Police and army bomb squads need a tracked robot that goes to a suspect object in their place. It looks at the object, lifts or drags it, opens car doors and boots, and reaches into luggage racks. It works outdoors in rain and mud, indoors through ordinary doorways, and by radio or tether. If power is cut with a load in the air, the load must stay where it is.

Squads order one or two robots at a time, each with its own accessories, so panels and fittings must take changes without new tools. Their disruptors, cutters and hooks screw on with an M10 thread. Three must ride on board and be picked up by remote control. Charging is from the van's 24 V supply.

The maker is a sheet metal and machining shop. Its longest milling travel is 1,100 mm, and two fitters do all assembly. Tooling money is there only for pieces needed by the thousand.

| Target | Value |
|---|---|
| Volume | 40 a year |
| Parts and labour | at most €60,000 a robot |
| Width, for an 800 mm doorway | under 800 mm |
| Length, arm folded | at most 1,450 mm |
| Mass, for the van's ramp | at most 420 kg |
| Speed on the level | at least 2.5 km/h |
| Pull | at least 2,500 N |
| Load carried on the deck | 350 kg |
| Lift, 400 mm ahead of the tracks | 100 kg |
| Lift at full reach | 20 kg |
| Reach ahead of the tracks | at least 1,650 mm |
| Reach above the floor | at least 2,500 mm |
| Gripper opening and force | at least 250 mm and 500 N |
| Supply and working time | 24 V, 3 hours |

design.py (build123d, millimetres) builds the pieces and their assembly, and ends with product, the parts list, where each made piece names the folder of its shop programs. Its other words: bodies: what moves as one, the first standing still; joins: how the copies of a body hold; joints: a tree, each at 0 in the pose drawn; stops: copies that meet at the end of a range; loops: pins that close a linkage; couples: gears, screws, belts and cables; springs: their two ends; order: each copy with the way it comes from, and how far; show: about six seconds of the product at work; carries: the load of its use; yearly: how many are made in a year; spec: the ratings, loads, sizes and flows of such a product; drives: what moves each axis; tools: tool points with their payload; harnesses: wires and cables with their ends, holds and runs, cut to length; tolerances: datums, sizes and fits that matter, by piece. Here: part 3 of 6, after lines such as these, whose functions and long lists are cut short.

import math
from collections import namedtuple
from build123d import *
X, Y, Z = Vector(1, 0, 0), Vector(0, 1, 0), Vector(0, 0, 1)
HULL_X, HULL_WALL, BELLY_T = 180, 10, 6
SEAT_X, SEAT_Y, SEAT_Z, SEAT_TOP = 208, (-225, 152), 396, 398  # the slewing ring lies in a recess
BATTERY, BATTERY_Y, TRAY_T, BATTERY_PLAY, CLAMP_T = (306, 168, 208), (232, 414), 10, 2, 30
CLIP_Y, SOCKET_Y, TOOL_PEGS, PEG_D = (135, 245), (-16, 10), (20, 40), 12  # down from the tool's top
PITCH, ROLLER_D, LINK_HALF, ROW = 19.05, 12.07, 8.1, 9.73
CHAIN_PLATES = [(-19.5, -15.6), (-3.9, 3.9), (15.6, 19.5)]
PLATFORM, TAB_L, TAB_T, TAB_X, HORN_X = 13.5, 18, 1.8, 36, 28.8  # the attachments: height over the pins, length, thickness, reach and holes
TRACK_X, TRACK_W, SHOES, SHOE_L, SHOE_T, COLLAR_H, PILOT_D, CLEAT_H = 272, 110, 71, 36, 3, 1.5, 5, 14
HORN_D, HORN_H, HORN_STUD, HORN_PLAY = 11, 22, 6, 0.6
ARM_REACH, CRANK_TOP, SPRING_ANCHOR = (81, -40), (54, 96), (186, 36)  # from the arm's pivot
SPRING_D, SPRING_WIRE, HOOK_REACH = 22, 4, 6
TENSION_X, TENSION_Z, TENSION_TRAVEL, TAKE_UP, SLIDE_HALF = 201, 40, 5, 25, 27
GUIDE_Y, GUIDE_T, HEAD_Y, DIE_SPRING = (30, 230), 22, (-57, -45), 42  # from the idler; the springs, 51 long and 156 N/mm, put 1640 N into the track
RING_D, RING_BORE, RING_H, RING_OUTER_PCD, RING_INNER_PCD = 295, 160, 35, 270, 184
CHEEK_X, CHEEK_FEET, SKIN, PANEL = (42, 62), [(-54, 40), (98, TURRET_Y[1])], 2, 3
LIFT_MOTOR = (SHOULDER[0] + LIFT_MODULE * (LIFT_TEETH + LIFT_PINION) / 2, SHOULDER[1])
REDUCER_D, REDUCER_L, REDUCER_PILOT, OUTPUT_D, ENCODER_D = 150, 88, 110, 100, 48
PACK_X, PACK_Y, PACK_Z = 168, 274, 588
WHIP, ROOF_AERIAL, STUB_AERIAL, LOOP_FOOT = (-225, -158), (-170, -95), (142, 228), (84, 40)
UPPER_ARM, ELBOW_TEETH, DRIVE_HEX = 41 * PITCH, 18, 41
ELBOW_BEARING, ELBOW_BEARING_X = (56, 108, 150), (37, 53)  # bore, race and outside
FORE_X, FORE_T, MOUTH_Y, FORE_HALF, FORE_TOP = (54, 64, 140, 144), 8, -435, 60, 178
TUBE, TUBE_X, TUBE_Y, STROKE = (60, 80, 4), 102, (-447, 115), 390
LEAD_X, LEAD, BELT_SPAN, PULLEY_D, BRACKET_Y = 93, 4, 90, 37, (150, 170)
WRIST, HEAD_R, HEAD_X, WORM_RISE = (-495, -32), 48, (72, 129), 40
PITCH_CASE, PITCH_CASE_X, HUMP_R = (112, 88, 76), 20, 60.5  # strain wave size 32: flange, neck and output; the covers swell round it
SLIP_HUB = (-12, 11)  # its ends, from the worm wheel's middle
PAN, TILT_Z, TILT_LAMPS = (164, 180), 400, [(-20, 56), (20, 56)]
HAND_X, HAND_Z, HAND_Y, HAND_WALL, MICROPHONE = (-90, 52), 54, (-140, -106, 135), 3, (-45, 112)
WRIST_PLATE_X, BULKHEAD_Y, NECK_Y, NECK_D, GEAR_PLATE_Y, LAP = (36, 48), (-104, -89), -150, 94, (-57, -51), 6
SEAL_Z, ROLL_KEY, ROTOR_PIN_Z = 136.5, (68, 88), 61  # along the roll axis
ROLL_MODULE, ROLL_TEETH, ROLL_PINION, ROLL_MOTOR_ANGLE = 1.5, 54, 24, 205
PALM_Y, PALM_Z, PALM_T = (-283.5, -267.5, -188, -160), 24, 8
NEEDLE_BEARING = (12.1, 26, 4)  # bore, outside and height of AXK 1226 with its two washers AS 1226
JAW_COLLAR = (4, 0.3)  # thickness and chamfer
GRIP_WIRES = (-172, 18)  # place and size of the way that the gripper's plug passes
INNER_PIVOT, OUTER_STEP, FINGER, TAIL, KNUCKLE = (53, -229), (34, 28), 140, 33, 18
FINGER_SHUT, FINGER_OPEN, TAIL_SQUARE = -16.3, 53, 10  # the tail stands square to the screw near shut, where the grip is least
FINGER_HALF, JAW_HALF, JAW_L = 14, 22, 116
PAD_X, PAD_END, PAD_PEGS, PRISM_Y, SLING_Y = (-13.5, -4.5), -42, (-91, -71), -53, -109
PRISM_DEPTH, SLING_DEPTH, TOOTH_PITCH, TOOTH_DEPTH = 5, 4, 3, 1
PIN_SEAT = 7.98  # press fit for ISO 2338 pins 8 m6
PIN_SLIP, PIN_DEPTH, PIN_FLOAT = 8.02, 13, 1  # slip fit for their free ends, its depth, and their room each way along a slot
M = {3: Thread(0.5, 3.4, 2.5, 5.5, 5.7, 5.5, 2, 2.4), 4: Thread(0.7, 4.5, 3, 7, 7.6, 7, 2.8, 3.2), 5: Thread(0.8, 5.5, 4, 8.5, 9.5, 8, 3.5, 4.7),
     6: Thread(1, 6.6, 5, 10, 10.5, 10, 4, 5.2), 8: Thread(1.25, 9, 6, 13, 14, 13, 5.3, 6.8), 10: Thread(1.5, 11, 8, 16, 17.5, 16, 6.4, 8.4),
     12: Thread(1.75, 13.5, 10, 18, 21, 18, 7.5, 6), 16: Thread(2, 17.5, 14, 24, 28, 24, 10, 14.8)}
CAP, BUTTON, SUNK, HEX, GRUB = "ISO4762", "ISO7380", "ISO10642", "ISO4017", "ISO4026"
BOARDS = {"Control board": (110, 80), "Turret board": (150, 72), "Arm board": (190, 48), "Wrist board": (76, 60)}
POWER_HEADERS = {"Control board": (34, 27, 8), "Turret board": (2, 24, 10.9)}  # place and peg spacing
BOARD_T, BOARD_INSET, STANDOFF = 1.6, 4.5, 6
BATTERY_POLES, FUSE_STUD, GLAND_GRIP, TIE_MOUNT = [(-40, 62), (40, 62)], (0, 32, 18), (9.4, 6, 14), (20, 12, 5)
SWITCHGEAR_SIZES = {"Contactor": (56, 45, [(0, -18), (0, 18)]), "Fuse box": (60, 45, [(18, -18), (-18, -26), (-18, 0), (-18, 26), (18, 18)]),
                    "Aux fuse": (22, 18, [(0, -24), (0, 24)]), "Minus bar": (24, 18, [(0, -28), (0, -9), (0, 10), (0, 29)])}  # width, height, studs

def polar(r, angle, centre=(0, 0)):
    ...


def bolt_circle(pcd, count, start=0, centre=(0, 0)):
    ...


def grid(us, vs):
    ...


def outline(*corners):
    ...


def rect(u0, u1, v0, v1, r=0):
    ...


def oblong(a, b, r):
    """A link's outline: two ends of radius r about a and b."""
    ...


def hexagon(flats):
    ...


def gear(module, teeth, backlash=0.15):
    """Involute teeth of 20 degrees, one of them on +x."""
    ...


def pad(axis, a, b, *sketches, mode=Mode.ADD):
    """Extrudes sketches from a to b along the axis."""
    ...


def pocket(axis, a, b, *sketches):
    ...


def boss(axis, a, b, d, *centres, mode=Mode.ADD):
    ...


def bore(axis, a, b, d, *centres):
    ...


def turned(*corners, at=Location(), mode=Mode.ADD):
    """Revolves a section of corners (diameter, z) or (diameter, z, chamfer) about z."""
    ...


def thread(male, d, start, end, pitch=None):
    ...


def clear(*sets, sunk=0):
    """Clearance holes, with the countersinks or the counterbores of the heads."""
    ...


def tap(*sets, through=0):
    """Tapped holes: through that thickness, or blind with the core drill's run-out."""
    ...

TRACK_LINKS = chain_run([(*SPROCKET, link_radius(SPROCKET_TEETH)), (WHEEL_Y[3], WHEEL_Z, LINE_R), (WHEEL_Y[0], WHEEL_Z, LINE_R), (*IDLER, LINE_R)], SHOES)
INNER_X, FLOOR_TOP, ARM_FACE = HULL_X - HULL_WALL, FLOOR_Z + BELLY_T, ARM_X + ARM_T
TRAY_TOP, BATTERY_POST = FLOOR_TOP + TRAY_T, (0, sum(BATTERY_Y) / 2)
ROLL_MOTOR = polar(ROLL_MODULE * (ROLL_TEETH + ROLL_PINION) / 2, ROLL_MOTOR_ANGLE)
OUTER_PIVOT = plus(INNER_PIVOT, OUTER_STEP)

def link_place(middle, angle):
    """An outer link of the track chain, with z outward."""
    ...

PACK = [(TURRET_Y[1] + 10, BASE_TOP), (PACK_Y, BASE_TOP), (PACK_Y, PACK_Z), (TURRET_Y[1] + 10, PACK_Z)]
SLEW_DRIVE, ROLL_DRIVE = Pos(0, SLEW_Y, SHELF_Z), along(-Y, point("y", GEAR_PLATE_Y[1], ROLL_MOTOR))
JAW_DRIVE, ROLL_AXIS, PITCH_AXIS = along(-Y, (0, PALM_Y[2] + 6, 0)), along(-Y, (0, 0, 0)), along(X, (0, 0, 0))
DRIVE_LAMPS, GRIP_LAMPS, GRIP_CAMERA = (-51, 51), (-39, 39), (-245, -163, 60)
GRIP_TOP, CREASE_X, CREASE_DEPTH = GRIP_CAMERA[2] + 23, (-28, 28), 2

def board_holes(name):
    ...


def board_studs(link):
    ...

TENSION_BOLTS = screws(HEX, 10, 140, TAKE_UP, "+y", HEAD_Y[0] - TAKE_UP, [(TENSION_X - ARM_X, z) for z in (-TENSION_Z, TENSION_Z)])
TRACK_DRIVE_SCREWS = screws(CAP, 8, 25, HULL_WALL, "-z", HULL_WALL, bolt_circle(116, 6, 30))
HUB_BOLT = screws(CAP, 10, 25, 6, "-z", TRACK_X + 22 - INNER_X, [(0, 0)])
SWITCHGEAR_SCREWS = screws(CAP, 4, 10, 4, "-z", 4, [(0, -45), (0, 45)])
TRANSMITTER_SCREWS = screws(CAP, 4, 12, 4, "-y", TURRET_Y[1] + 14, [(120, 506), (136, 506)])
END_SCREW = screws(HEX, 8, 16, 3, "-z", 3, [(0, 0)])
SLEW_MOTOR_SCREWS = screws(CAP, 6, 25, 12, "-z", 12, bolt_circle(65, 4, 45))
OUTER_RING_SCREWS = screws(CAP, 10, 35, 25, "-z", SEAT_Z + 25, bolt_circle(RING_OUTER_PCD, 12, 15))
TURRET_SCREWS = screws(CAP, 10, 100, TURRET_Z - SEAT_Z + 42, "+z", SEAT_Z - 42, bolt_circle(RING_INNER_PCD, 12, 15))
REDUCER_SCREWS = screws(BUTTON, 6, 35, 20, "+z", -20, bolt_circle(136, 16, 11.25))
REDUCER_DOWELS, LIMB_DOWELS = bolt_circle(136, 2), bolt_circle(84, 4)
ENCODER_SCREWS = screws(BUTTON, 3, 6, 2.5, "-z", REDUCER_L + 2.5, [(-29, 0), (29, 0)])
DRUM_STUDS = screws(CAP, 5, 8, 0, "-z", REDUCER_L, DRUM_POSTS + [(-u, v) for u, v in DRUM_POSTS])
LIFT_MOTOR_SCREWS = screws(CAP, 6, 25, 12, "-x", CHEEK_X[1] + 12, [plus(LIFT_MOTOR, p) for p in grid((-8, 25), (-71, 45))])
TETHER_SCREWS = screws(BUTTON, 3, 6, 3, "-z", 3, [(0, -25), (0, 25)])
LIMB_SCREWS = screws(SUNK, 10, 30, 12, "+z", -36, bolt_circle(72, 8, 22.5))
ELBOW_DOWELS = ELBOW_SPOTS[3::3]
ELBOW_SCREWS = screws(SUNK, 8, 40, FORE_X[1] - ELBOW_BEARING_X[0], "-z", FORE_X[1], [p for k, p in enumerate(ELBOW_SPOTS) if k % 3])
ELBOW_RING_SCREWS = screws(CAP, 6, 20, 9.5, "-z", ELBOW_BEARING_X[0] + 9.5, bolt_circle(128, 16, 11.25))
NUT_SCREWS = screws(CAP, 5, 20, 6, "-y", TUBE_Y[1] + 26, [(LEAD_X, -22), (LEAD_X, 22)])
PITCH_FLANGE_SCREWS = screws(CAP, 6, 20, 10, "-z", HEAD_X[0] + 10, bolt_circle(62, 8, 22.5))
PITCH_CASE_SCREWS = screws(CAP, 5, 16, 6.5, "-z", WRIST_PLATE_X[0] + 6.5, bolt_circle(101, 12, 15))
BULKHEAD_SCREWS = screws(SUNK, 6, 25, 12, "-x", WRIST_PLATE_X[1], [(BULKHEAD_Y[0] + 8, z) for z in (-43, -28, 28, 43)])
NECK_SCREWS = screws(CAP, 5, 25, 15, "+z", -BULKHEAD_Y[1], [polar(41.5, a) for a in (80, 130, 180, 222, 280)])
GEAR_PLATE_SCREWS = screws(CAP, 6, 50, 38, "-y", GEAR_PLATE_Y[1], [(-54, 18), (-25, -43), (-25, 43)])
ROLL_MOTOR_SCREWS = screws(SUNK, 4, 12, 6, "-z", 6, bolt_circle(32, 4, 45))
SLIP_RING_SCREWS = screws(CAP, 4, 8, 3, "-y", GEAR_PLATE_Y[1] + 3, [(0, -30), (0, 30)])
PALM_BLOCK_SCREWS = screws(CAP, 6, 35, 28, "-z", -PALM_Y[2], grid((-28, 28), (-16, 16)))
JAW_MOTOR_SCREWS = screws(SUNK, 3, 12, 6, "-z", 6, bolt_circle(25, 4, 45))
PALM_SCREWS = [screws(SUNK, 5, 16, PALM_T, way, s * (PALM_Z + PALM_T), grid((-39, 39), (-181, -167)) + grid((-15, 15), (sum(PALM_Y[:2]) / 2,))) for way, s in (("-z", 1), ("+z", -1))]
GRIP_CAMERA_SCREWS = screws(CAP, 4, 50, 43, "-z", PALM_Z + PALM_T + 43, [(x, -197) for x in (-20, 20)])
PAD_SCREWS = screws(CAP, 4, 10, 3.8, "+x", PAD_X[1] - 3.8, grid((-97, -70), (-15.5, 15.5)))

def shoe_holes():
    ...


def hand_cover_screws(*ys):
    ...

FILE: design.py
def make_wrist_plate():
    half = HAND_Z - HAND_WALL - 0.1
    with BuildPart() as plate:
        pad("x", *WRIST_PLATE_X, rect(BULKHEAD_Y[0], 124, -half, half))
        boss("x", *WRIST_PLATE_X, 2 * (HUMP_R - HAND_WALL) - 1)
        bore("x", *WRIST_PLATE_X, PITCH_CASE[1] + 0.04)
        pocket("x", *WRIST_PLATE_X, rect(-76, -58, -28, 28, 4))
        clear(PITCH_CASE_SCREWS.at(PITCH_AXIS), sunk=5.5)
        clear(BULKHEAD_SCREWS)
        tap(*hand_cover_screws(-78, -35, 35, 108), board_studs("wrist"))
    return plate.part


def make_wrist_bulkhead():
    with BuildPart() as bulkhead:
        pad("y", *BULKHEAD_Y, outline((WRIST_PLATE_X[0], -50), (WRIST_PLATE_X[0], 50), (-62, 50, 30), (-62, -50, 30)))
        bore("y", *BULKHEAD_Y, 60)
        clear(NECK_SCREWS.at(ROLL_AXIS))
        tap(BULKHEAD_SCREWS)
        tap(GEAR_PLATE_SCREWS, through=15)
    return bulkhead.part


def make_gear_plate():
    with BuildPart() as plate:
        pad("y", *GEAR_PLATE_Y, outline((PITCH_CASE_X - 1, -50, 4), (PITCH_CASE_X - 1, 50, 4), (-30, 50, 10), (-78, 10, 10), (-78, -33, 8), (-61, -50, 8)))
        bore("y", *GEAR_PLATE_Y, 31)
        bore("y", *GEAR_PLATE_Y, 20.25, ROLL_MOTOR)
        clear(GEAR_PLATE_SCREWS, ROLL_MOTOR_SCREWS.at(ROLL_DRIVE))
        tap(SLIP_RING_SCREWS, through=6)
    return plate.part


def make_roll_neck():
    rear, front, seat = -BULKHEAD_Y[0], -NECK_Y, 71.98
    groove = [(NECK_D, SEAL_Z - 2), (89.4, SEAL_Z - 2), (89.4, SEAL_Z + 2), (NECK_D, SEAL_Z + 2)]  # O-ring 88 x 3
    with BuildPart() as neck:  # seats for two bearings 61910
        turned((seat, rear, 0.5), (NECK_D, rear, 0.5), *groove, (NECK_D, front - 10), (82, front), (seat, front, 0.5), (seat, front - 12), (66, front - 12), (66, rear + 14), (seat, rear + 14))
        tap(NECK_SCREWS)
    return neck.part


def roll_key():
    return oblong((0, ROLL_KEY[0] + 3), (0, ROLL_KEY[1] - 3), 3)


def make_roll_spindle():
    gear_seat, bearing_seat = 49.92, 2 - BULKHEAD_Y[0]  # the bearings slide over the gear's seat
    groove = [(gear_seat, 63.85), (47, 63.85), (47, 66), (gear_seat, 66)]  # DIN 471 circlip 50
    with BuildPart() as spindle:
        turned((41, 58, 0.5), (gear_seat, 58, 0.5), *groove, (gear_seat, bearing_seat - 1), (50, bearing_seat), (50, -NECK_Y), (56, -NECK_Y), (56, 2 - NECK_Y), (78, 2 - NECK_Y, 0.5),
               (78, -PALM_Y[3], 0.5), (41, -PALM_Y[3], 0.5))
        pocket("x", 22.6, 26, roll_key())  # DIN 6885 low key 6 x 4
        bore("x", -26, -20, 2.98, (0, ROTOR_PIN_Z))
        tap(PALM_BLOCK_SCREWS, through=8)
    return spindle.part


def make_roll_gear():
    with BuildPart() as wheel:
        pad("z", 0, 12, gear(ROLL_MODULE, ROLL_TEETH))
        turned((0, 12), (64, 12), (64, 28), (58, 28), (58, 46, 1), (0, 46))
        bore("z", 0, 46, 50)
        bore("z", 0, 6, 66)  # room for the circlip
        pocket("z", 0, 46, rect(0, 26.8, -3, 3))  # DIN 6885 keyway 6 x 4
    return wheel.part


def make_roll_pinion():
    with BuildPart() as pinion:
        pad("z", 0, 14, gear(ROLL_MODULE, ROLL_PINION))
        boss("z", 14, 25, 26)
        bore("z", 0, 25, 12)
        pocket("z", 0, 25, rect(0, 7.8, -2, 2))  # DIN 6885 keyway 4 x 4
        bore("y", 0, 14, 5, (0, 19.5))
    return pinion.part


def make_palm_block():
    with BuildPart() as block:
        pad("y", *PALM_Y[2:], rect(-45, 45, -PALM_Z, PALM_Z))
        bore("y", PALM_Y[2] + 6, PALM_Y[3], 41)
        bore("y", *PALM_Y[2:], 16.25)
        pocket("y", GRIP_WIRES[0] - 10, PALM_Y[3], rect(-GRIP_WIRES[1] / 2, GRIP_WIRES[1] / 2, 0, PALM_Z))
        clear(PALM_BLOCK_SCREWS.at(ROLL_AXIS), JAW_MOTOR_SCREWS.at(JAW_DRIVE))
        tap(*PALM_SCREWS)
    return block.part


def make_palm_nose():
    with BuildPart() as nose:
        pad("y", *PALM_Y[:2], rect(-24, 24, -PALM_Z, PALM_Z))
        bore("y", *PALM_Y[:2], 10)
        bore("y", PALM_Y[1] - 9, PALM_Y[1], 24.25)  # thrust bearing 51100
        tap(*PALM_SCREWS)
    return nose.part


def make_palm_plate():
    half = [(48, PALM_Y[3], 5), (OUTER_PIVOT[0] + 19, OUTER_PIVOT[1], 12), (30, PALM_Y[0], 8)]
    with BuildPart() as plate:
        pad("z", PALM_Z, PALM_Z + PALM_T, outline(*half, *((-x, y, r) for x, y, r in half[::-1])))
        bore("z", PALM_Z, PALM_Z + PALM_T, PIN_SEAT, *((s * x, y) for s in (1, -1) for x, y in (INNER_PIVOT, OUTER_PIVOT)))
        bore("z", PALM_Z, PALM_Z + PALM_T, GRIP_WIRES[1], (0, GRIP_WIRES[0]))
        clear(PALM_SCREWS[0])
        tap(GRIP_CAMERA_SCREWS, through=PALM_T)
    return plate.part


def make_jaw_collar():  # runs on the screw's thread, and is locked there once it has taken up the end play
    d, (t, edge) = NEEDLE_BEARING[1], JAW_COLLAR
    with BuildPart() as collar:
        turned((12, 0), (d, 0, edge), (d, t, edge), (12, t))
    return collar.part


def make_crosshead():
    half, jaw = PALM_Z - 0.15, KNUCKLE / 2 + 0.05
    with BuildPart() as crosshead:
        pad("z", -half, half, rect(-29.8, 29.8, -16, 16, 2))
        pocket("z", -half, half, rect(10.5, 50, -jaw, jaw, 8), rect(-50, -10.5, -jaw, jaw, 8))
        bore("y", -16, 16, 12)
    return crosshead.part


def make_outer_link(tail=False):
    with BuildPart() as link:
        pad("z", -FINGER_HALF, FINGER_HALF, oblong((0, 0), (0, -FINGER), 10))
        if tail:
            knuckle = polar(TAIL, 180 - TAIL_SQUARE)
            pad("z", -FINGER_HALF, FINGER_HALF, oblong((0, 0), knuckle, 5))
            boss("z", -FINGER_HALF, FINGER_HALF, KNUCKLE, knuckle)
            waist = Vector(*polar(TAIL / 2, 180 - TAIL_SQUARE))
            fillet([e for e in link.edges().filter_by(Axis.Z) if (e.center() - waist).length < 11 and abs(e.center().Y) > 0.01], 5.5)
        boss("z", 0.2 - PALM_Z, PALM_Z - 0.2, 18)
        bore("z", -PALM_Z, PALM_Z, 8.1, (0, 0), (0, -FINGER))
    return link.part


def make_inner_link():
    return make_outer_link(tail=True)


def make_jaw():
    face = -9.5
    with BuildPart() as jaw:
        pad("z", -JAW_HALF, JAW_HALF, outline((PAD_X[1], -JAW_L), (6, -JAW_L, 4), (16, -34, 20), (52, 32, 10), (34, 44, 10), (face, 7, 9), (face, -32), (PAD_X[1], -37, 10)))
        pocket("x", face, 55, rect(-24, 50, -FINGER_HALF - 0.2, FINGER_HALF + 0.2))
        bore("z", -JAW_HALF, JAW_HALF, PIN_SEAT, (0, 0), OUTER_STEP)
        bore("x", face, 20, 15, *((y, 0) for y in PAD_PEGS))
        tap(PAD_SCREWS, through=26)
    return jaw.part


def make_jaw_pin():
    d = PIN_SEAT + 0.03
    with BuildPart() as pin:
        turned((0, 1 - JAW_HALF), (d, 1 - JAW_HALF, 0.8), (d, JAW_HALF), (16, JAW_HALF), (16, JAW_HALF + 3, 0.8), (0, JAW_HALF + 3))
    return pin.part


def pad_grooves():
    """Place, depth and angle of the grooves across a pad: a prism for pipes, a notch for a sling, and teeth between them."""
    return [(PRISM_Y, PRISM_DEPTH, 120), (SLING_Y, SLING_DEPTH, 90)] + [(y, TOOTH_DEPTH, 90) for y in range(SLING_Y + 7, PRISM_Y - 9, TOOTH_PITCH)]


def make_jaw_pad():
    """A prism along it centres a tool's shank, whose pegs enter the two holes."""
    face = PAD_X[0]

    def vee(at, depth, angle):
        half = depth * math.tan(math.radians(angle / 2))
        return outline((face, at - half), (face + depth, at), (face, at + half))

    with BuildPart() as plate:
        pad("x", *PAD_X, rect(-JAW_L, PAD_END, -JAW_HALF, JAW_HALF, 2))
        bore("x", *PAD_X, PEG_D + 0.2, *((y, 0) for y in PAD_PEGS))
        clear(PAD_SCREWS, sunk=PAD_X[1] - face - PAD_SCREWS.grip)
        pocket("y", -JAW_L, PAD_END, vee(0, PRISM_DEPTH, 120))
        pocket("z", -JAW_HALF, JAW_HALF, *(vee(*groove) for groove in pad_grooves()))
    return plate.part


def make_grip_camera_housing():
    front, rear, height = GRIP_CAMERA
    base = PALM_Z + PALM_T
    with BuildPart() as housing:
        pad("y", front, rear, outline((-61, base), (61, base), (61, GRIP_TOP, 22), (-61, GRIP_TOP, 22)))
        pocket("y", front, rear, *(outline((x - CREASE_DEPTH, GRIP_TOP), (x, GRIP_TOP - CREASE_DEPTH), (x + CREASE_DEPTH, GRIP_TOP)) for x in CREASE_X))
        pocket("z", base, height + 12, rect(-46, 46, front + 40, rear - 4, 8))
        for x, d in ((0, 24), *((x, 35) for x in GRIP_LAMPS)):
            bore("y", front, front + 36, d + 0.25, (x, height))
            bore("y", front + 36, front + 48, 14, (x, height))
        clear(GRIP_CAMERA_SCREWS, sunk=10)
    return housing.part


# ---------------------------------------------------------------- springs and boards
def make_ring(bore_d, d, height):
    with BuildPart() as ring:
        turned((bore_d, 0), (d, 0), (d, height), (bore_d, height))
    return ring.part


def make_bogie_spring():  # its coils are drawn as a sleeve
    length, eye = math.dist(CRANK_TOP, SPRING_ANCHOR) + 2 * HOOK_REACH, (SPRING_D - SPRING_WIRE) / 2
    with BuildPart() as spring:
        boss("z", 2 * eye - 1, length - 2 * eye + 1, SPRING_D)
        bore("z", 0, length, SPRING_D - 2 * SPRING_WIRE)
        boss("y", -SPRING_WIRE / 2, SPRING_WIRE / 2, SPRING_D, (0, eye), (0, length - eye))
        bore("y", -SPRING_WIRE / 2, SPRING_WIRE / 2, SPRING_D - 2 * SPRING_WIRE, (0, eye), (0, length - eye))
        bore("z", -SPRING_WIRE, 0, SPRING_D)
        bore("z", length, length + SPRING_WIRE, SPRING_D)
    return spring.part


def make_tension_spring():  # its coils are drawn as a sleeve
    return make_ring(12.5, 25, DIE_SPRING)


def make_board(name):
    w, h = (size / 2 for size in BOARDS[name])
    with BuildPart() as board:
        pad("z", 0, BOARD_T, rect(-w, w, -h, h))
        bore("z", 0, BOARD_T, 3.2, *board_holes(name))
        if name in POWER_HEADERS:
            x, y, peg = POWER_HEADERS[name]
            bore("z", 0, BOARD_T, 3, (x - peg, y - 3.2), (x + peg, y - 3.2))
    return board.part


def make_control_board():
    return make_board("Control board")


def make_turret_board():
    return make_board("Turret board")


def make_arm_board():
    return make_board("Arm board")


def make_wrist_board():
    return make_board("Wrist board")


# ---------------------------------------------------------------- standard parts
def make_screw(kind, d, length):
    size, shank = M[d], [(0, -length), (d, -length, 0.1 * d)]
    small_key = {3: 2, 4: 2.5, 5: 3, 6: 4, 8: 5, 10: 6}[d]
    with BuildPart() as screw:
        if kind == CAP:
            turned(*shank, (d, 0), (size.cap, 0), (size.cap, d, 0.08 * d), (0, d))
            pocket("z", 0.45 * d, d, hexagon(size.key))
        elif kind == BUTTON:
            turned(*shank, (d, 0), (size.button, 0), (size.button, 0.08 * d), (0.8 * size.button, 0.33 * d), (0.48 * size.button, 0.55 * d), (0, 0.55 * d))
            pocket("z", 0.2 * d, d, hexagon(small_key))
        elif kind == SUNK:
            turned(*shank, (d, -0.62 * d), (2.24 * d, 0), (0, 0))
            pocket("z", -0.4 * d, 0, hexagon(small_key))
        else:
            turned(*shank, (d, 0), (0, 0))
            if kind == HEX:
                pad("z", 0, size.head, hexagon(size.flats))
            else:
                pocket("z", -0.45 * d, 0, hexagon(d / 2))
    return screw.part


def make_nut(d, flats=None, height=None):
    with BuildPart() as nut:
        pad("z", 0, height or M[d].nut, hexagon(flats or M[d].flats))
        bore("z", 0, height or M[d].nut, d)
    return nut.part


def make_rod(d, a, b):
    with BuildPart() as rod:
        turned((0, a), (d, a, 0.5), (d, b, 0.5), (0, b))
    return rod.part


def make_bearing_ring(number, outer):
    bore_d, d, width = BEARINGS[number]
    race = bore_d + 0.32 * (d - bore_d)
    with BuildPart() as ring:
        if outer:
            turned((race + 0.2, 0.3), (d - race + bore_d, 0.3), (d - race + bore_d, 0), (d, 0), (d, width), (d - race + bore_d, width), (d - race + bore_d, width - 0.3), (race + 0.2, width - 0.3))
        else:
            turned((bore_d, 0), (race, 0), (race, width), (bore_d, width))
    return ring.part


def make_circlip(groove=37.5, d=46.5, t=1.75):
    with BuildPart() as clip:
        turned((groove, 0), (d, 0), (d, t), (groove, t))
        pocket("z", 0, t, rect(0, d, -2, 2))
    return clip.part


def make_roll_key():
    with BuildPart() as key:
        pad("x", 22.6, 26.6, roll_key())
    return key.part


def make_neck_seal():  # as it lies stretched in its groove
    with BuildPart() as seal:
        Torus(46.2, 1.5)
    return seal.part


def make_standoff():
    with BuildPart() as standoff:
        pad("z", 0, STANDOFF, hexagon(5.5))
        boss("z", -5, 0, 3)
        bore("z", 0.8, STANDOFF, 3)
    return standoff.part


def make_gland(d, grip):
    with BuildPart() as gland:
        turned((0, -8), (d, -8), (d, 7), (d + 4, 7), (d + 4, 20, 2.5), (0, 20))
        pad("z", 0, 4, hexagon(d + 4))
        bore("z", 8, 20, grip)
        bore("z", -8, 8, d - 4)
    return gland.part


def make_tie_mount():
    length, width, height = TIE_MOUNT
    with BuildPart() as mount:
        pad("z", 0, 1.5, rect(-length / 2, length / 2, -width / 2, width / 2, 1))
        pad("y", -3, 3, rect(-4.5, 4.5, 1.5, height) - rect(-2.5, 2.5, 1.5, height - 1.5))
    return mount.part


def make_buffer_bolt():
    with BuildPart() as bolt:
        turned((0, -16), (10, -16, 1), (10, 0), (12, 0), (12, 16), (18, 16), (18, 25, 0.8), (0, 25))
        pocket("z", 20, 25, hexagon(6))
    return bolt.part


def make_end_cover(d, height):
    with BuildPart() as cover:
        turned((0, height - 2), (d - 6, height - 2), (d - 6, 0), (d + 0.3, 0, 0.8), (d + 0.3, height, 0.5), (0, height))
    return cover.part


def make_ball_plunger():
    with BuildPart() as plunger:
        turned((0, -1.5), (1.6, -1.5), (3.5, -0.7), (4.2, 0), (8, 0, 0.8), (8, 16), (0, 16))
        pocket("z", 12, 16, hexagon(4))
    return plunger.part


def make_star_knob(stem=0):
    with BuildPart() as knob:
        turned((0, 0), (8, 0, 1), (8, 16), (14, 16), (14, stem + 26), (32, stem + 32), (32, stem + 38, 1.5), (0, stem + 38))
        bore("z", stem + 24, stem + 38, 10, *bolt_circle(36, 6))
    return knob.part


def make_knob_cap():
    return make_rod(18, 38, 39.5)

def make_chain(links, turnbuckle=None):
    """A duplex roller chain in place, across x; its plates are drawn as bands"""
    def corners(out):
        spots = [polar(on, angle - 90, polar(out, angle, middle)) for middle, angle in links for on in (-PITCH / 2, PITCH / 2)]
        turns = [abs((Vector(*b) - Vector(*a)).cross(Vector(*c) - Vector(*b)).Z) for a, b, c in zip(spots[-1:] + spots, spots, spots[1:] + spots[:1])]
        return spots, [p for p, turn in zip(spots, turns) if turn > 1e-3]

    band = outline(*corners(LINK_HALF)[1]) - outline(*corners(-LINK_HALF)[1])
    with BuildPart() as chain:
        for a, b in CHAIN_PLATES:
            pad("x", a, b, band)
        boss("x", CHAIN_PLATES[0][1], CHAIN_PLATES[2][0], ROLLER_D, *corners(0)[0])
        if turnbuckle:
            (y, z), width = turnbuckle, (CHAIN_PLATES[0][0], CHAIN_PLATES[2][1])
            pad("x", *width, rect(y - 11, y + 11, z - 52, z + 52))
            pocket("x", *width, rect(y - 11, y + 11, z - 34, z + 34))
            boss("z", z - 34, z + 34, 14, (0, y))
            for a, b in ((-34, -27), (-6, 6), (27, 34)):  # the spindle's hexagon between its lock nuts
                pad("z", z + a, z + b, Pos(0, y) * hexagon(22))
    return chain.part


def make_track_chain():
    """With a pair of attachments on each outer link."""
    plate, under = CHAIN_PLATES[2][1], PLATFORM - TAB_T
    with BuildPart() as tabs:
        pad("y", -TAB_L / 2, TAB_L / 2, outline((plate - TAB_T, 4), (plate, 4), (plate, under), (TAB_X, under), (TAB_X, PLATFORM), (plate - TAB_T, PLATFORM)))
        bore("z", under, PLATFORM, M[6].clear, (HORN_X, 0))
        mirror(about=Plane.YZ)
    with BuildPart() as chain:
        add(make_chain(TRACK_LINKS))
        with Locations(*(link_place(*link) for link in TRACK_LINKS)):
            add(tabs.part)
    return chain.part


# ---------------------------------------------------------------- drives, each about its output
def keyed_shaft(d, a, b, key_w, key_h):
    turned((0, a), (d - 0.03, a), (d - 0.03, b, 0.5), (0, b))
    pad("z", a + 1, b - 1, rect(0, d / 2 + key_h, 0.05 - key_w / 2, key_w / 2 - 0.05))


def make_gear_motor(d, length, spigot, shaft, face_screws):
    with BuildPart() as motor:
        turned((0, -length), (d - 1, -length, 1), (d - 1, -0.4 * length), (d, -0.4 * length), (d, 0, 0.5), (spigot, 0), (spigot, 3), (shaft + 0.1, 3), (shaft + 0.1, -12.1), (0, -12.1))
        tap(face_screws)
    return motor.part


def make_track_drive():
    with BuildPart() as drive:
        turned((0, -110), (134, -110, 6), (134, 0), (90, 0), (90, 58, 2), (45.1, 58), (45.1, -20.1), (0, -20.1))
        boss("x", 40, 250, 104, (0, -57))
        pad("x", 250, 295, rect(-50, 50, -107, -7, 12))
        boss("x", 295, 305, 6, (-22, -57), (22, -57))
        tap(TRACK_DRIVE_SCREWS)
    return drive.part


def make_track_drive_shaft():
    seat = TRACK_X - 40 - INNER_X
    with BuildPart() as shaft:
        boss("z", -20, seat, 45)
        keyed_shaft(35, seat, seat + 55.5, 10, 3)
        tap(HUB_BOLT)
    return shaft.part


def make_slewing_ring_outer():
    with BuildPart() as ring:
        turned((227.7, SEAT_Z), (RING_D, SEAT_Z), (RING_D, SEAT_Z + RING_H, 1), (227.7, SEAT_Z + RING_H))
        clear(OUTER_RING_SCREWS, sunk=10)
    return ring.part


def make_slewing_ring_inner():
    with BuildPart() as ring:
        turned((RING_BORE, SEAT_Z), (227.5, SEAT_Z), (227.5, SEAT_Z + RING_H), (RING_BORE, SEAT_Z + RING_H))
        clear(TURRET_SCREWS)
    return ring.part


def make_pitch_reducer_input():
    with BuildPart() as quill:
        turned((19.5, 30), (24, 30), (24, TUBE_X + SLIP_HUB[1]), (19.5, TUBE_X + SLIP_HUB[1]))
        pocket("z", *(TUBE_X + z for z in SLIP_HUB), rect(11, 24, -12, 12))  # a flat for the slip hub
    return quill.part


def make_pitch_slip_hub():
    """With its pressure plate and nut, between whose linings the worm wheel is held."""
    back, front = SLIP_HUB
    with BuildPart() as hub:
        turned((0, back), (54, back), (54, -6), (34, -6), (34, 6), (54, 6), (54, 8), (40, 8), (40, front), (0, front))
        flatted_bore(24, back, front)
    return hub.part


def make_flatted_shaft(d, length):
    with BuildPart() as shaft:
        turned((0, -12), (d, -12), (d, length, 0.5), (0, length))
        pocket("z", 10, length, rect(d / 2 - 1, d, -d, d))
    return shaft.part


def flatted_bore(d, a, b):
    bore("z", a, b, d + 0.04)
    pad("z", a, b, rect(d / 2 - 0.98, d / 2 + 0.5, -0.4 * d, 0.4 * d))


def make_pitch_worm():
    """Its own bearing takes the thrust both ways; the motor's shaft only turns it."""
    face = HEAD_R + 15
    with BuildPart() as worm:
        turned((0, 0), (21.6, 0), (21.6, 30), (12, 30), (12, face - 5.5), (8, face - 5.5), (8, face + 7, 0.5), (0, face + 7))
        flatted_bore(8, 0, 32)
    return worm.part


def make_worm_bearing_outer():
    with BuildPart() as ring:
        turned((12.7, 0.3), (17.5, 0.3), (17.5, 0), (22, 0), (22, 5.5), (25, 5.5), (25, 7), (17.5, 7), (17.5, 6.7), (12.7, 6.7))
    return ring.part


def make_roll_motor_shaft():
    with BuildPart() as shaft:
        boss("z", -12, 8, 12)
        keyed_shaft(12, 8, 33, 4, 1.5)
    return shaft.part


def make_slew_motor_shaft():
    with BuildPart() as shaft:
        boss("z", -12, 25, 26)
        keyed_shaft(20, 25, 46.8, 6, 2.5)
        tap(END_SCREW.at(Pos(0, 0, 47)))
    return shaft.part


def make_elbow_bearing_outer():
    _, race, d = ELBOW_BEARING
    with BuildPart() as ring:
        turned((race + 0.1, ELBOW_BEARING_X[0]), (d, ELBOW_BEARING_X[0], 0.3), (d, ELBOW_BEARING_X[1], 0.5), (race + 0.1, ELBOW_BEARING_X[1]))
        clear(ELBOW_RING_SCREWS, sunk=6.5)
    return ring.part


def make_elbow_bearing_inner():
    bore_d, race, _ = ELBOW_BEARING
    with BuildPart() as ring:
        turned((bore_d, ELBOW_BEARING_X[0]), (race - 0.1, ELBOW_BEARING_X[0]), (race - 0.1, FORE_X[0]), (bore_d, FORE_X[0]))
        bore("z", ELBOW_BEARING_X[0], FORE_X[0], 10.2, *ELBOW_DOWELS)  # the shaft's pilot centres the ring, and the dowels pass it with room
        bore("z", ELBOW_BEARING_X[0], FORE_X[0], M[8].clear, *((p.X, p.Y) for p in ELBOW_SCREWS.heads))
    return ring.part


def make_lift_reducer():
    pilot, throat = REDUCER_PILOT - 0.02, OUTPUT_D + 0.2
    with BuildPart() as case:
        turned((throat, -10), (pilot, -10, 0.5), (pilot, 0), (REDUCER_D, 0), (REDUCER_D, REDUCER_L), (26.1, REDUCER_L), (26.1, 20.1), (throat, 20.1))
        bore("z", 0, 12, PIN_SEAT, *REDUCER_DOWELS)
        tap(REDUCER_SCREWS, DRUM_STUDS, ENCODER_SCREWS)
    return case.part


def make_lift_reducer_output():
    with BuildPart() as flange:
        boss("z", -24, 20, OUTPUT_D)
        bore("z", -24, PIN_DEPTH - 24, PIN_SLIP, *LIMB_DOWELS)
        pocket("z", -24, 16, hexagon(DRIVE_HEX))
        tap(LIMB_SCREWS)
    return flange.part


def make_lift_reducer_input():
    with BuildPart() as shaft:
        boss("z", 20.5, 95, 26)
        keyed_shaft(20, 95, 108.8, 6, 2.5)
        tap(END_SCREW.at(Pos(0, 0, 109)))
    return shaft.part


def make_joint_encoder():
    """On the reducer's input, behind the slip clutch: a slip doesn't lose the joint's angle."""
    with BuildPart() as stator:
        pad("z", REDUCER_L, REDUCER_L + 2.5, oblong(*((p.X, p.Y) for p in ENCODER_SCREWS.heads), 5))
        boss("z", REDUCER_L, REDUCER_L + 6, ENCODER_D)
        bore("z", REDUCER_L, REDUCER_L + 6, 34.4)
        clear(ENCODER_SCREWS)
    return stator.part


def make_lift_motor(s):
    (y, z), foot = LIFT_MOTOR, CHEEK_X[1]
    with BuildPart() as motor:
        pad("x", s * foot, s * (foot + 12), rect(y - 18, y + 34, z - 79, z + 53, 6))
        pad("x", s * (foot + 12), s * 138, rect(y - 34, y + 34, z - 59, z + 35, 14))
        boss("y", y + 20, 118, 68, (s * 102, z - 30))
        bore("x", s * 119.9, s * 138, 14.1, LIFT_MOTOR)
        clear(LIFT_MOTOR_SCREWS.side(s))
    return motor.part


def make_lift_motor_shaft():
    with BuildPart() as shaft:
        boss("z", 120, 142, 14)
        keyed_shaft(14, 142, 180, 5, 2)
    return shaft.part


def make_slip_clutch_hub():
    with BuildPart() as hub:
        turned((14, 142), (55, 142), (55, 156), (29.95, 156), (29.95, 171.5), (26, 171.5), (26, 184), (14, 184))
        pocket("z", 142, 184, rect(0, 9.3, -2.5, 2.5))
        bore("x", 0, 28, 5, (0, 148))
    return hub.part


def make_slip_clutch_nut():
    with BuildPart() as nut:
        turned((26, 172), (55, 172), (55, 176), (40, 178), (26, 178))
        pad("z", 178, 183, hexagon(41))
        bore("z", 172, 183, 26)
    return nut.part


def make_lead_screw():
    with BuildPart() as screw:
        turned((0, -278), (20, -278, 2), (20, 146), (16, 146), (16, BRACKET_Y[0]), (12, BRACKET_Y[0]), (12, 198, 1), (0, 198))
    return screw.part


def make_lead_nut():
    with BuildPart() as nut:
        boss("y", TUBE_Y[1] - 5, TUBE_Y[1] + 20, 28, (LEAD_X, 0))
        pad("y", TUBE_Y[1] + 20, TUBE_Y[1] + 26, oblong((LEAD_X, -14), (LEAD_X, 14), 15))
        bore("y", TUBE_Y[1] - 5, TUBE_Y[1] + 26, 20.1, (LEAD_X, 0))
        clear(NUT_SCREWS)
    return nut.part


def make_screw_pulley():
    with BuildPart() as pulley:
        turned((11.97, 0), (17, 0), (17, 1), (44, 1), (44, 2.5), (PULLEY_D, 2.5), (PULLEY_D, 18.5), (44, 18.5), (44, 20), (11.97, 20))
    return pulley.part


def make_motor_pulley():
    """Without flanges: the belt slides off it."""
    with BuildPart() as pulley:
        turned((0, 0), (17, 0), (17, 1), (PULLEY_D, 1), (PULLEY_D, 20, 0.5), (0, 20))
        flatted_bore(12, 0, 20)
    return pulley.part


def make_timing_belt():
    ends = (LEAD_X, 0), (LEAD_X, BELT_SPAN)
    with BuildPart() as belt:
        pad("y", BRACKET_Y[1] + 3, BRACKET_Y[1] + 18, oblong(*ends, PULLEY_D / 2 + 2) - oblong(*ends, PULLEY_D / 2))
    return belt.part


def make_pitch_reducer():
    (flange, neck, output), rear, tube = PITCH_CASE, PITCH_CASE_X, TUBE_X + 15
    with BuildPart() as case:
        turned((13, rear), (flange, rear), (flange, WRIST_PLATE_X[0]), (neck, WRIST_PLATE_X[0]), (neck, 69), (output + 0.2, 69), (output + 0.2, 55.9), (24.2, 55.9), (24.2, 29.9), (16, 29.9), (16, tube), (13, tube))
        tap(PITCH_CASE_SCREWS)
    return case.part


def make_pitch_reducer_flange():
    with BuildPart() as flange:
        turned((25, 56), (PITCH_CASE[2], 56), (PITCH_CASE[2], HEAD_X[0]), (25, HEAD_X[0]))
        tap(PITCH_FLANGE_SCREWS)
    return flange.part


def make_jaw_screw():
    shoulder = PALM_Y[2] + 6 - PALM_Y[1]
    with BuildPart() as screw:
        turned((0, -12), (12, -12), (12, shoulder), (9.96, shoulder), (9.96, shoulder + 14, 0.5), (0, shoulder + 14))
    return screw.part


def make_slip_ring():
    rear = GEAR_PLATE_Y[1]
    with BuildPart() as stator:
        pad("y", rear, rear + 3, oblong((0, -17), (0, 17), 18))
        boss("y", rear, rear + 40, 34)
        bore("y", rear, rear + 12.1, 30.1)
        clear(SLIP_RING_SCREWS)
    return stator.part


def make_slip_ring_rotor():
    """A pin in the spindle turns it by its slot."""
    with BuildPart() as rotor:
        boss("y", -66, GEAR_PLATE_Y[1] + 12, 30)
        pocket("y", -66, 2 - ROTOR_PIN_Z, rect(-16, -10, -1.6, 1.6))
    return rotor.part


# ---------------------------------------------------------------- electrics
def make_battery():
    w, length, h = BATTERY
    with BuildPart() as battery:
        pad("z", 0, h, rect(-w / 2, w / 2, -length / 2, length / 2, 6))
        for s in (1, -1):  # two handles, folded flat into the lid
            pocket("z", h - 12, h, rect(s * 78, s * 140, -62, 62, 10))
            pad("z", h - 12, h - 2, rect(s * 84, s * 136, -56, 56, 8) - rect(s * 80, s * 122, -46, 46, 2))
        boss("z", h, h + 5, 20, *BATTERY_POLES)
        boss("z", h, h + 16, 8, *BATTERY_POLES)
    return battery.part


def make_battery_fuse():
    (x, y, top), edge = FUSE_STUD, BATTERY[1] / 2 - BATTERY_POLES[1][1]
    with BuildPart() as fuse:
        pad("z", 0, 3, oblong((0, 0), (x, y), 10))
        pad("z", 0, top, rect(-13, 13, 14, y + 14, 3))
        pad("x", -13, 13, outline((14, 0), (14, -5), (edge, -5), (edge, -13), (edge + 4, -13), (edge + 4, 0)))  # a lip over the battery's edge
        boss("z", top, top + 12, 8, (x, y))
        bore("z", 0, 3, 8.4)
    return fuse.part


def make_switchgear(name):
    width, height, studs = SWITCHGEAR_SIZES[name]
    with BuildPart() as unit:
        pad("z", 0, 4, rect(-12, 12, -52, 52, 4))
        pad("z", 0, height, rect(-width / 2, width / 2, -38, 38, 6))
        boss("z", height, height + 10, 6, *studs)
        clear(SWITCHGEAR_SCREWS)
    return unit.part


def make_stop_button():
    with BuildPart() as button:
        turned((0, -40), (20, -40), (20, -16), (22, -16), (22, 0), (30, 0), (30, 8), (18, 8), (18, 16), (40, 16), (40, 30, 5), (0, 30))
    return button.part


def make_main_switch():
    with BuildPart() as switch:
        turned((0, -45), (50, -45), (50, -BELLY_T), (22, -BELLY_T), (22, 14), (0, 14))
        pad("z", 14, 36, rect(-10, 10, -3, 3, 2))
        boss("z", -57, -45, 8, (-13, 0), (13, 0))
    return switch.part


def make_socket():
    with BuildPart() as socket:
        turned((0, -14), (16, -14), (16, 0), (24, 0), (24, 3), (18, 3), (18, 7), (22, 7), (22, 18, 1.5), (5, 18), (5, 20), (0, 20))
    return socket.part


def make_tether_socket():
    with BuildPart() as socket:
        pad("z", 0, 3, rect(-15, 15, -30, 30, 6))
        pad("z", 3, 28, rect(-14, 14, -20, 20, 8))
        boss("z", -10, 0, 16)
        clear(TETHER_SCREWS)
    return socket.part


def make_ready_lamp():
    with BuildPart() as lamp:
        turned((0, -14), (8, -14), (8, 0), (12, 0), (12, 5, 2.5), (0, 5))
    return lamp.part


def make_vent():
    with BuildPart() as vent:
        turned((0, -5), (12, -5), (12, 0), (36, 0), (36, 3), (16, 3), (16, 11, 1.5), (0, 11))
    return vent.part


def make_filter_vent():
    with BuildPart() as vent:
        turned((40, -14), (48, -14), (48, 0), (62, 0), (62, 10, 2), (0, 10), (0, 7), (40, 7))
        pocket("z", 7, 10, *(rect(-w, w, v - 3, v + 3, 1) for v, w in ((-16, 19), (-8, 23), (0, 24), (8, 23), (16, 19))))
        bore("z", 2, 7, 52)
    return vent.part


def make_camera():
    with BuildPart() as camera:
        turned((0, 0), (24, 0), (24, 36), (20, 36), (16, 33), (0, 34))
    return camera.part


def make_lamp():
    with BuildPart() as lamp:
        turned((0, 0), (35, 0), (35, 38, 0.8), (30, 38), (12, 29), (8, 29), (8, 34, 2), (0, 34))
    return lamp.part


def make_pan_base():
    foot = FORE_TOP + 46
    with BuildPart() as base:
        joint = [(42, 254), (41, 254.5), (42, 255)]
        turned((0, FORE_TOP + 2), (30, FORE_TOP + 2, 1), (30, foot), (54, foot), (54, foot + 3), (42, foot + 3), *joint, (42, 266), (48, 266), (48, 273.8), (24, 273.8), (24, 300), (0, 300))
        boss("z", foot + 3, foot + 6, 5, *bolt_circle(48.5, 4, 45))
    return base.part


def make_pan_yoke():
    def leg(inset):
        return outline((inset - 28, 274 + inset, 3), (28 - inset, 274 + inset, 3), (28 - inset, TILT_Z + 28 - inset, 28 - inset), (inset - 28, TILT_Z + 28 - inset, 28 - inset))

    with BuildPart() as yoke:
        pad("x", -58, 58, leg(0))
        pocket("y", -28, 28, rect(-44, 44, 316, TILT_Z + 50, 8))
        for s in (1, -1):  # the side covers, with their seams and screws
            pocket("x", s * 53, s * 53.8, leg(-1) - leg(0.6))
            bore("x", s * 56.5, s * 58, 5.5, *grid((-22, 22), (284, 320, 356, 392)))
        boss("z", 316, 317.5, 48)
        bore("z", 316, 317.5, 5, *bolt_circle(38, 6))
        bore("z", 274, 300.1, 24.1)
        bore("x", -54.1, 54.1, 24.1, (0, TILT_Z))
    return yoke.part


def make_tilt_head():
    with BuildPart() as head:
        turned((0, -52), (82, -52, 8), (82, 55, 8), (0, 55), at=ROLL_AXIS)
        for a, b, d in ((-60, 20, 38), (-60, -55, 39), (-54.2, 13, 39), (13.8, 20, 39)):  # the lamps' bezels, tubes and caps
            boss("y", a, b, d, *TILT_LAMPS)
        boss("x", -54, 54, 24)
    return head.part


def make_radio():
    with BuildPart() as radio:
        pad("z", -60, 0, rect(-9, 9, -20, 20, 2))
        boss("z", 0, 14, 10)
    return radio.part


def make_whip_aerial():
    with BuildPart() as aerial:
        turned((10, 0), (16, 0), (16, 30, 2), (6, 36), (4, 335), (7, 336), (7, 346, 1.5), (0, 346), (0, 11), (10, 11))
    return aerial.part


def make_roof_aerial():
    with BuildPart() as aerial:
        turned((0, -8), (16, -8), (16, 0), (28, 0), (28, 30, 3), (12, 32), (12, 62), (7, 66), (7, 190, 1.5), (0, 190))
    return aerial.part


def make_stub_aerial():
    with BuildPart() as aerial:
        turned((0, -10), (12, -10), (12, 0), (18, 0), (18, 4), (24, 4), (24, 92), (32, 92), (32, 100), (18, 100), (18, 248, 2), (0, 248))
    return aerial.part


def make_transmitter():
    with BuildPart() as transmitter:
        pad("y", PACK[0][0], 252, rect(112, 160, 520, PACK_Z - SKIN - 0.5, 3))
        pad("y", PACK[0][0], PACK[0][0] + 4, rect(112, 144, 498, 525))
        bore("z", PACK_Z - 15, PACK_Z, 12, STUB_AERIAL)
        clear(TRANSMITTER_SCREWS)
    return transmitter.part


def make_microphone():
    with BuildPart() as microphone:
        turned((0, -4), (8, -4), (8, 0), (14, 0), (14, 4), (9, 6), (9, 34), (24, 36), (24, 64, 4), (0, 64))
    return microphone.part


# ---------------------------------------------------------------- the pieces
PIECES, PLACES, BODIES = {}, {}, {"hull": []}
JOINS, JOINTS, COUPLES, STOPS, LOOPS, SPRINGS, DRIVES = [], [], [], [], [], [], []
SHEET, BILLET, STRONG, STEEL, ALLOY, POM = "aluminium 5052-H32", "aluminium 6061-T6", "aluminium 7075-T6", "structural steel S355", "alloy steel 42CrMo4", "acetal (POM)"
BLUE, BLACK, ANODISED, ZINC = "#2f6fc0 paint", "#17191d paint", "#4a4d52 anodised aluminium", "zinc steel"


def made(material, finish, names, **more):
    for name in names.split(", "):
        PIECES[name] = {"folder": name.lower().replace(" ", "_"), "material": material, "finish": finish, **more}


def bought(name, what, material=None, finish=None, grams=None, threads=None, **more):
    PIECES[name] = {key: value for key, value in dict(bought=what, material=material, finish=finish, grams=grams, threads=threads, **more).items() if value}


def stud(d, a, b, pitch=None, male=True):
    return [thread(male, d, (0, 0, a), (0, 0, b), pitch)]


made(SHEET, BLUE, "Hull side, Nose, Belly, Bumper, Towing lug, Battery tray, Battery fence, Cable stand, Deck, Hatch, Hatch foot")
made(BILLET, BLUE, "Left rail, Right rail")
made(SHEET, BLACK, "Plaque, Hood, Hood side, Hood foot, Rack trestle, Rack front, Rack bed, Left shell, Right shell, Turret side, Turret front, Camera recess, Recess end, Slot floor, Radio lid, "
     "Pack plate, Pack cover, Pack end, Arm wall, Shoulder rim, Elbow rim, Shoulder plate, Arm cover, Elbow plate, Elbow band, Duct cleat, Forearm wall, Forearm roof, Forearm keel, Forearm cover, Cover rib, Slider rail, Wire shelf, Head cover")
made(BILLET, BLACK, "Turret base, Left cheek, Right cheek, Arm duct, Radio box")
made(BILLET, "#1c1e22 anodised aluminium", "Accessory block, Camera housing, Lamp bezel, Cable entry, Wrist head, Pan bracket, Ring spacer, Tool socket")
made(BILLET, ANODISED, "Tool carrier, Slide guide, Accessory mount, Mouth frame, Head cap, Worm cap, Roll neck, Palm block, Palm nose, Palm plate, Grip camera housing")
made(STRONG, ANODISED, "Outer link, Inner link, Jaw")
made(BILLET, "#8b8c8e anodised aluminium", "Sprocket hub, Sprocket cover, Inner tube")
made(BILLET, "aluminium", "Battery post, Wheel sleeve, Slew shelf, Cover post, Drum post, Wire pipe, Screw bracket, Slide stop, Wrist plate, Wrist bulkhead, Gear plate")
made(STEEL, BLACK, "Turret seat")
made(STEEL, ZINC, "Wheel axle, Swing arm, Bell crank, Swing hub, Idler slide, Slide head, End washer, Pivot washer, Hub washer")
made("steel C45", ZINC, "Pivot pin, Spring post, Anchor post, Roller axle, Sprocket ring, Tapped sprocket ring")
made(ALLOY, "blackened steel", "Slew gear, Slew pinion, Lift gear, Lift pinion, Elbow sprocket, Chain shaft, Elbow shaft, Roll spindle, Roll gear, Roll pinion, Jaw pad")
made("steel C45", "blackened steel", "Jaw pin")
made(ALLOY, "blackened steel", "Lifting hook", threads=stud(10, -3, -16))
made("stainless steel 304", "stainless steel", "Track shoe", threads=[thread(False, 6, (*p, 0), (*p, SHOE_T + COLLAR_H)) for p in shoe_holes()])
made("bolt steel 23MnB4", ZINC, "Guide horn", threads=stud(6, -1, -HORN_STUD))
made("rubber NR", "black rubber", "Track cleat")
made("rubber NBR", "black rubber", "Wiper")
made("foam", "black rubber", "Hatch gasket, Hood gasket")  # closed-cell EPDM
made(POM, "#85868a plastic", "Road wheel, Return roller")
made(POM, "#2a2b2e plastic", "Battery clamp, Elbow stub, Tube bearer, Tube pad, Slider")
made("phosphor bronze", "bronze", "Slide liner")
made("ASA", "#4a4d52 plastic", "Wrist nose, Wrist tail")
made("phosphor bronze", "bronze", "Crosshead")
made("spring steel", ZINC, "Bogie spring")
made("FR4", "green", "Control board, Turret board, Arm board, Wrist board")
made("steel C45", "blackened steel", "Jaw collar")
for post_name in ("Cover post", "Drum post"):
    PIECES[post_name]["threads"] = stud(5, -1.6, -8)
for post_name in ("Spring post", "Anchor post"):
    PIECES[post_name]["threads"] = stud(8, -2.5, -10)
PIECES["Battery post"]["threads"] = stud(8, -2.5, 0.5 - TRAY_T)
PIECES["Battery tray"]["threads"] = [thread(False, 8, (*BATTERY_POST, 0), (*BATTERY_POST, TRAY_T))]
PIECES["Slide head"]["threads"] = [thread(False, 10, p + Y * TAKE_UP, p + Y * (TAKE_UP + 12)) for p in TENSION_BOLTS.heads]

BEARINGS = {7001: (12, 28, 8), 6204: (20, 47, 14), 61910: (50, 72, 12)}
for ring_name in ("inner", "outer"):
    bought(f"Bearing 7001 {ring_name} ring", "sealed angular contact ball bearing 7001 AC, 12 x 28 x 8", "bearing steel", "ground steel", 7 if ring_name == "inner" else 15)
    bought(f"Bearing 6204 {ring_name} ring", "BEARING 6204")
    bought(f"Bearing 61910 {ring_name} ring", "sealed ball bearing 61910-2RS, 50 x 72 x 12", "bearing steel", "ground steel", 65)
for bush_name, bush_size in (("Pivot bush", "30 x 34 x 25"), ("Shaft bush", "25 x 28 x 12"), ("Cover bush", "50 x 55, parted to 5")):
    bought(bush_name, f"PTFE-lined wrapped bush {bush_size}", "bronze", "bronze", 12)
bought("Nut M8", "ISO4032 M8")
bought("Nut M10", "ISO4032 M10")
bought("Thin nut M6", "ISO4035 M6")
bought("Thin nut M8", "ISO4035 M8")
bought("Thin nut M12", "ISO4035 M12")
bought("Nut M16", "ISO4032 M16")
bought("Washer M10", "ISO7089 M10")
bought("Palm pin", "ISO2338 8x60")
bought("Circlip", "external circlip DIN 471, 40 x 1.75", "spring steel", "blackened steel", 6, flexible=True)
bought("Roll circlip", "external circlip DIN 471, 50 x 2", "spring steel", "blackened steel", 10, flexible=True)
bought("Roll key", "parallel key DIN 6885-3, form A, 6 x 4 x 20", "steel C45", "bright steel", 4)
bought("Neck seal", "O-ring 88 x 3", "rubber NBR", "black rubber", 2)
bought("Standoff", "hexagon standoff M3 x 6, male and female", "brass", "brass", 1, stud(3, 0, -5) + stud(3, STANDOFF, 0.8, male=False))
bought("Board foot", "adhesive rubber foot 8 x 6", "rubber NBR", "black rubber", 0.4)
bought("Gear spacer", "spacer sleeve 6.4 x 12 x 32", "aluminium", "aluminium", 7)
bought("Mount spacer", "spacer sleeve 5.3 x 22 x 22", "aluminium", ANODISED, 20)
bought("Cable gland M20", "cable gland M20 x 1.5", "brass", "nickel", 30, stud(20, 0, -8, 1.5))
bought("Cable gland M12", "cable gland M12 x 1.5", "brass", "nickel", 14, stud(12, 0, -8, 1.5))
bought("Tie mount", "adhesive cable tie mount 20 x 12", "PA6", "black plastic", 1)
bought("Conduit gland", "conduit gland M16 x 1.5", "PA6", "black plastic", 8, stud(16, 0, -8, 1.5))
bought("Panel nut M16", "panel nut M16 x 1.5", "brass", "nickel", 4, stud(16, 0, 4, 1.5, False))
bought("Panel nut M22", "panel nut M22 x 1.5", "brass", "nickel", 7, stud(22, 0, 4, 1.5, False))
bought("Rubber buffer", "elastomer spring sleeve 32 x 12 x 16, 90 Shore A", "rubber NBR", "black rubber", 14)
bought("Buffer bolt", "shoulder screw 12 x 16, M10, class 12.9, to ISO 7379", "steel", ZINC, 38, stud(10, 0, -16))
bought("Wheel cap", "end cover 80 x 8, steel cup in ribbed rubber", "rubber NBR", "#2a2b2e plastic", 50)
bought("Roller cap", "end cover 40 x 7, steel cup in ribbed rubber", "rubber NBR", "#2a2b2e plastic", 14)
bought("Ball plunger", "ball plunger M8 x 16, heavy spring, 36 to 60 N", "stainless steel", "stainless steel", 4, stud(8, 0, 16))
bought("Star knob", "star knob 32 with stud M8 x 16 and red cap", "PA6-GF30", "black plastic", 18, stud(8, 0, 16))
bought("Tall knob", "star knob 32 with long stem and stud M8 x 16", "PA6-GF30", "black plastic", 28, stud(8, 0, 16))
bought("Tall knob cap", "star knob 32 with long stem and stud M8 x 16", "PA6", "#c0281e plastic", 1)
bought("Knob cap", "star knob 32 with stud M8 x 16 and red cap", "PA6", "#c0281e plastic", 1)
bought("Vent", "pressure equalising vent M12 x 1", "stainless steel", "stainless steel", 30, stud(12, 0, -5, 1))
bought("Filter vent", "louvred filter vent M48 x 1.5, 12 cm2 free", "PA6", "black plastic", 25, stud(48, 0, -14, 1.5))
bought("Vent nut", "panel nut M48 x 1.5", "PA6", "black plastic", 8, stud(48, 0, 6, 1.5, False))
bought("Tension spring", "die spring ISO 10243, heavy load (red), 25 x 51, 156 N/mm", "spring steel", "#c0281e paint", 75)
bought("Track chain", "sealed roller chain 12B-2, duplex, zinc-nickel plated, 142 pitches with connecting link, K1 attachments on both sides of each outer link", "steel", "grey steel", 7300)
bought("Elbow chain", "roller chain 12B-2, duplex, breaking load 57.8 kN, 100 pitches long, closed by anchors and a turnbuckle spindle M14 x 1.5 of class 10.9 with lock nuts", "steel", "grey steel", 4600)
UNIT = "sealed bolted crossed roller bearing 56 x 150 x 17, static 45 kN and 2400 N m"
bought("Elbow bearing outer", UNIT, "bearing steel", "blackened steel", 960)
bought("Elbow bearing inner", UNIT, "bearing steel", "ground steel", 790)
UNIT = "bevel planetary servo gear motor 24 V 900 W, 50 to 1, 210 N m up to 38 rpm and 140 N m at 57 rpm, with spring brake, encoder and CAN amplifier"
bought("Track drive", UNIT, "aluminium", "grey paint", 14300, TRACK_DRIVE_SCREWS.threads())
bought("Track drive shaft", UNIT, "steel", "ground steel", 1600, HUB_BOLT.threads())
UNIT = "sealed bolted crossed roller bearing 160 x 295 x 35, static 173 kN"
bought("Slewing ring outer", UNIT, "bearing steel", "brass", 6546)
bought("Slewing ring inner", UNIT, "bearing steel", "ground steel", 4854)
UNIT = "planetary servo gear motor 80 mm, 24 V 200 W, 270 to 1, 95 N m, with brake, slip clutch, multiturn absolute encoder on the output shaft and CAN amplifier"
bought("Slew motor", UNIT, "aluminium", "grey paint", 4600, SLEW_MOTOR_SCREWS.threads())
bought("Slew motor shaft", UNIT, "steel", "ground steel", 200, END_SCREW.at(Pos(0, 0, 47)).threads())
UNIT = "three-stage planetary reducer 150 mm with flange bearing, 120 to 1, 1200 N m"
bought("Lift reducer", UNIT, "steel", "grey steel", 7500, REDUCER_SCREWS.threads() + DRUM_STUDS.threads() + ENCODER_SCREWS.threads())
bought("Lift reducer output", UNIT, "steel", "blackened steel", 1900, LIMB_SCREWS.threads())
bought("Lift reducer input", UNIT, "steel", "ground steel", 330, END_SCREW.at(Pos(0, 0, 109)).threads())
UNIT = "multiturn absolute ring encoder 48 mm, bore 26, 5 V 0.3 W, SSI"
bought("Joint encoder", UNIT, "PBT-GF30", "black plastic", 15)
bought("Joint encoder rotor", UNIT, "steel", "bright steel", 14)
for motor_name, hand, output in (("Shoulder motor", "left", "15 to 1, 11 N m"), ("Elbow motor", "right", "12 to 1, 9 N m")):
    UNIT = f"{hand}-hand worm servo gear motor 24 V 300 W, {output}, with brake, encoder and CAN amplifier with an input for the joint's encoder"
    bought(motor_name, UNIT, "aluminium", "grey paint", 3400)
    bought(motor_name + " shaft", UNIT, "steel", "ground steel", 80)
UNIT = "friction slip clutch 55 mm, bore 14, 5 to 20 N m, with linings, disc spring and tab-locked nut"
bought("Slip clutch hub", UNIT, "steel", "blackened steel", 290, stud(26, 171.5, 184, 1.5) + [thread(False, 5, (9.3, 0, 148), (27.5, 0, 148))])
bought("Slip clutch nut", UNIT, "steel", "blackened steel", 100, stud(26, 172, 183, 1.5, False))
UNIT = "planetary servo gear motor 52 mm, 24 V 200 W, 5 to 1, 2.9 N m, with slip clutch, multiturn absolute encoder on the output shaft and CAN amplifier"
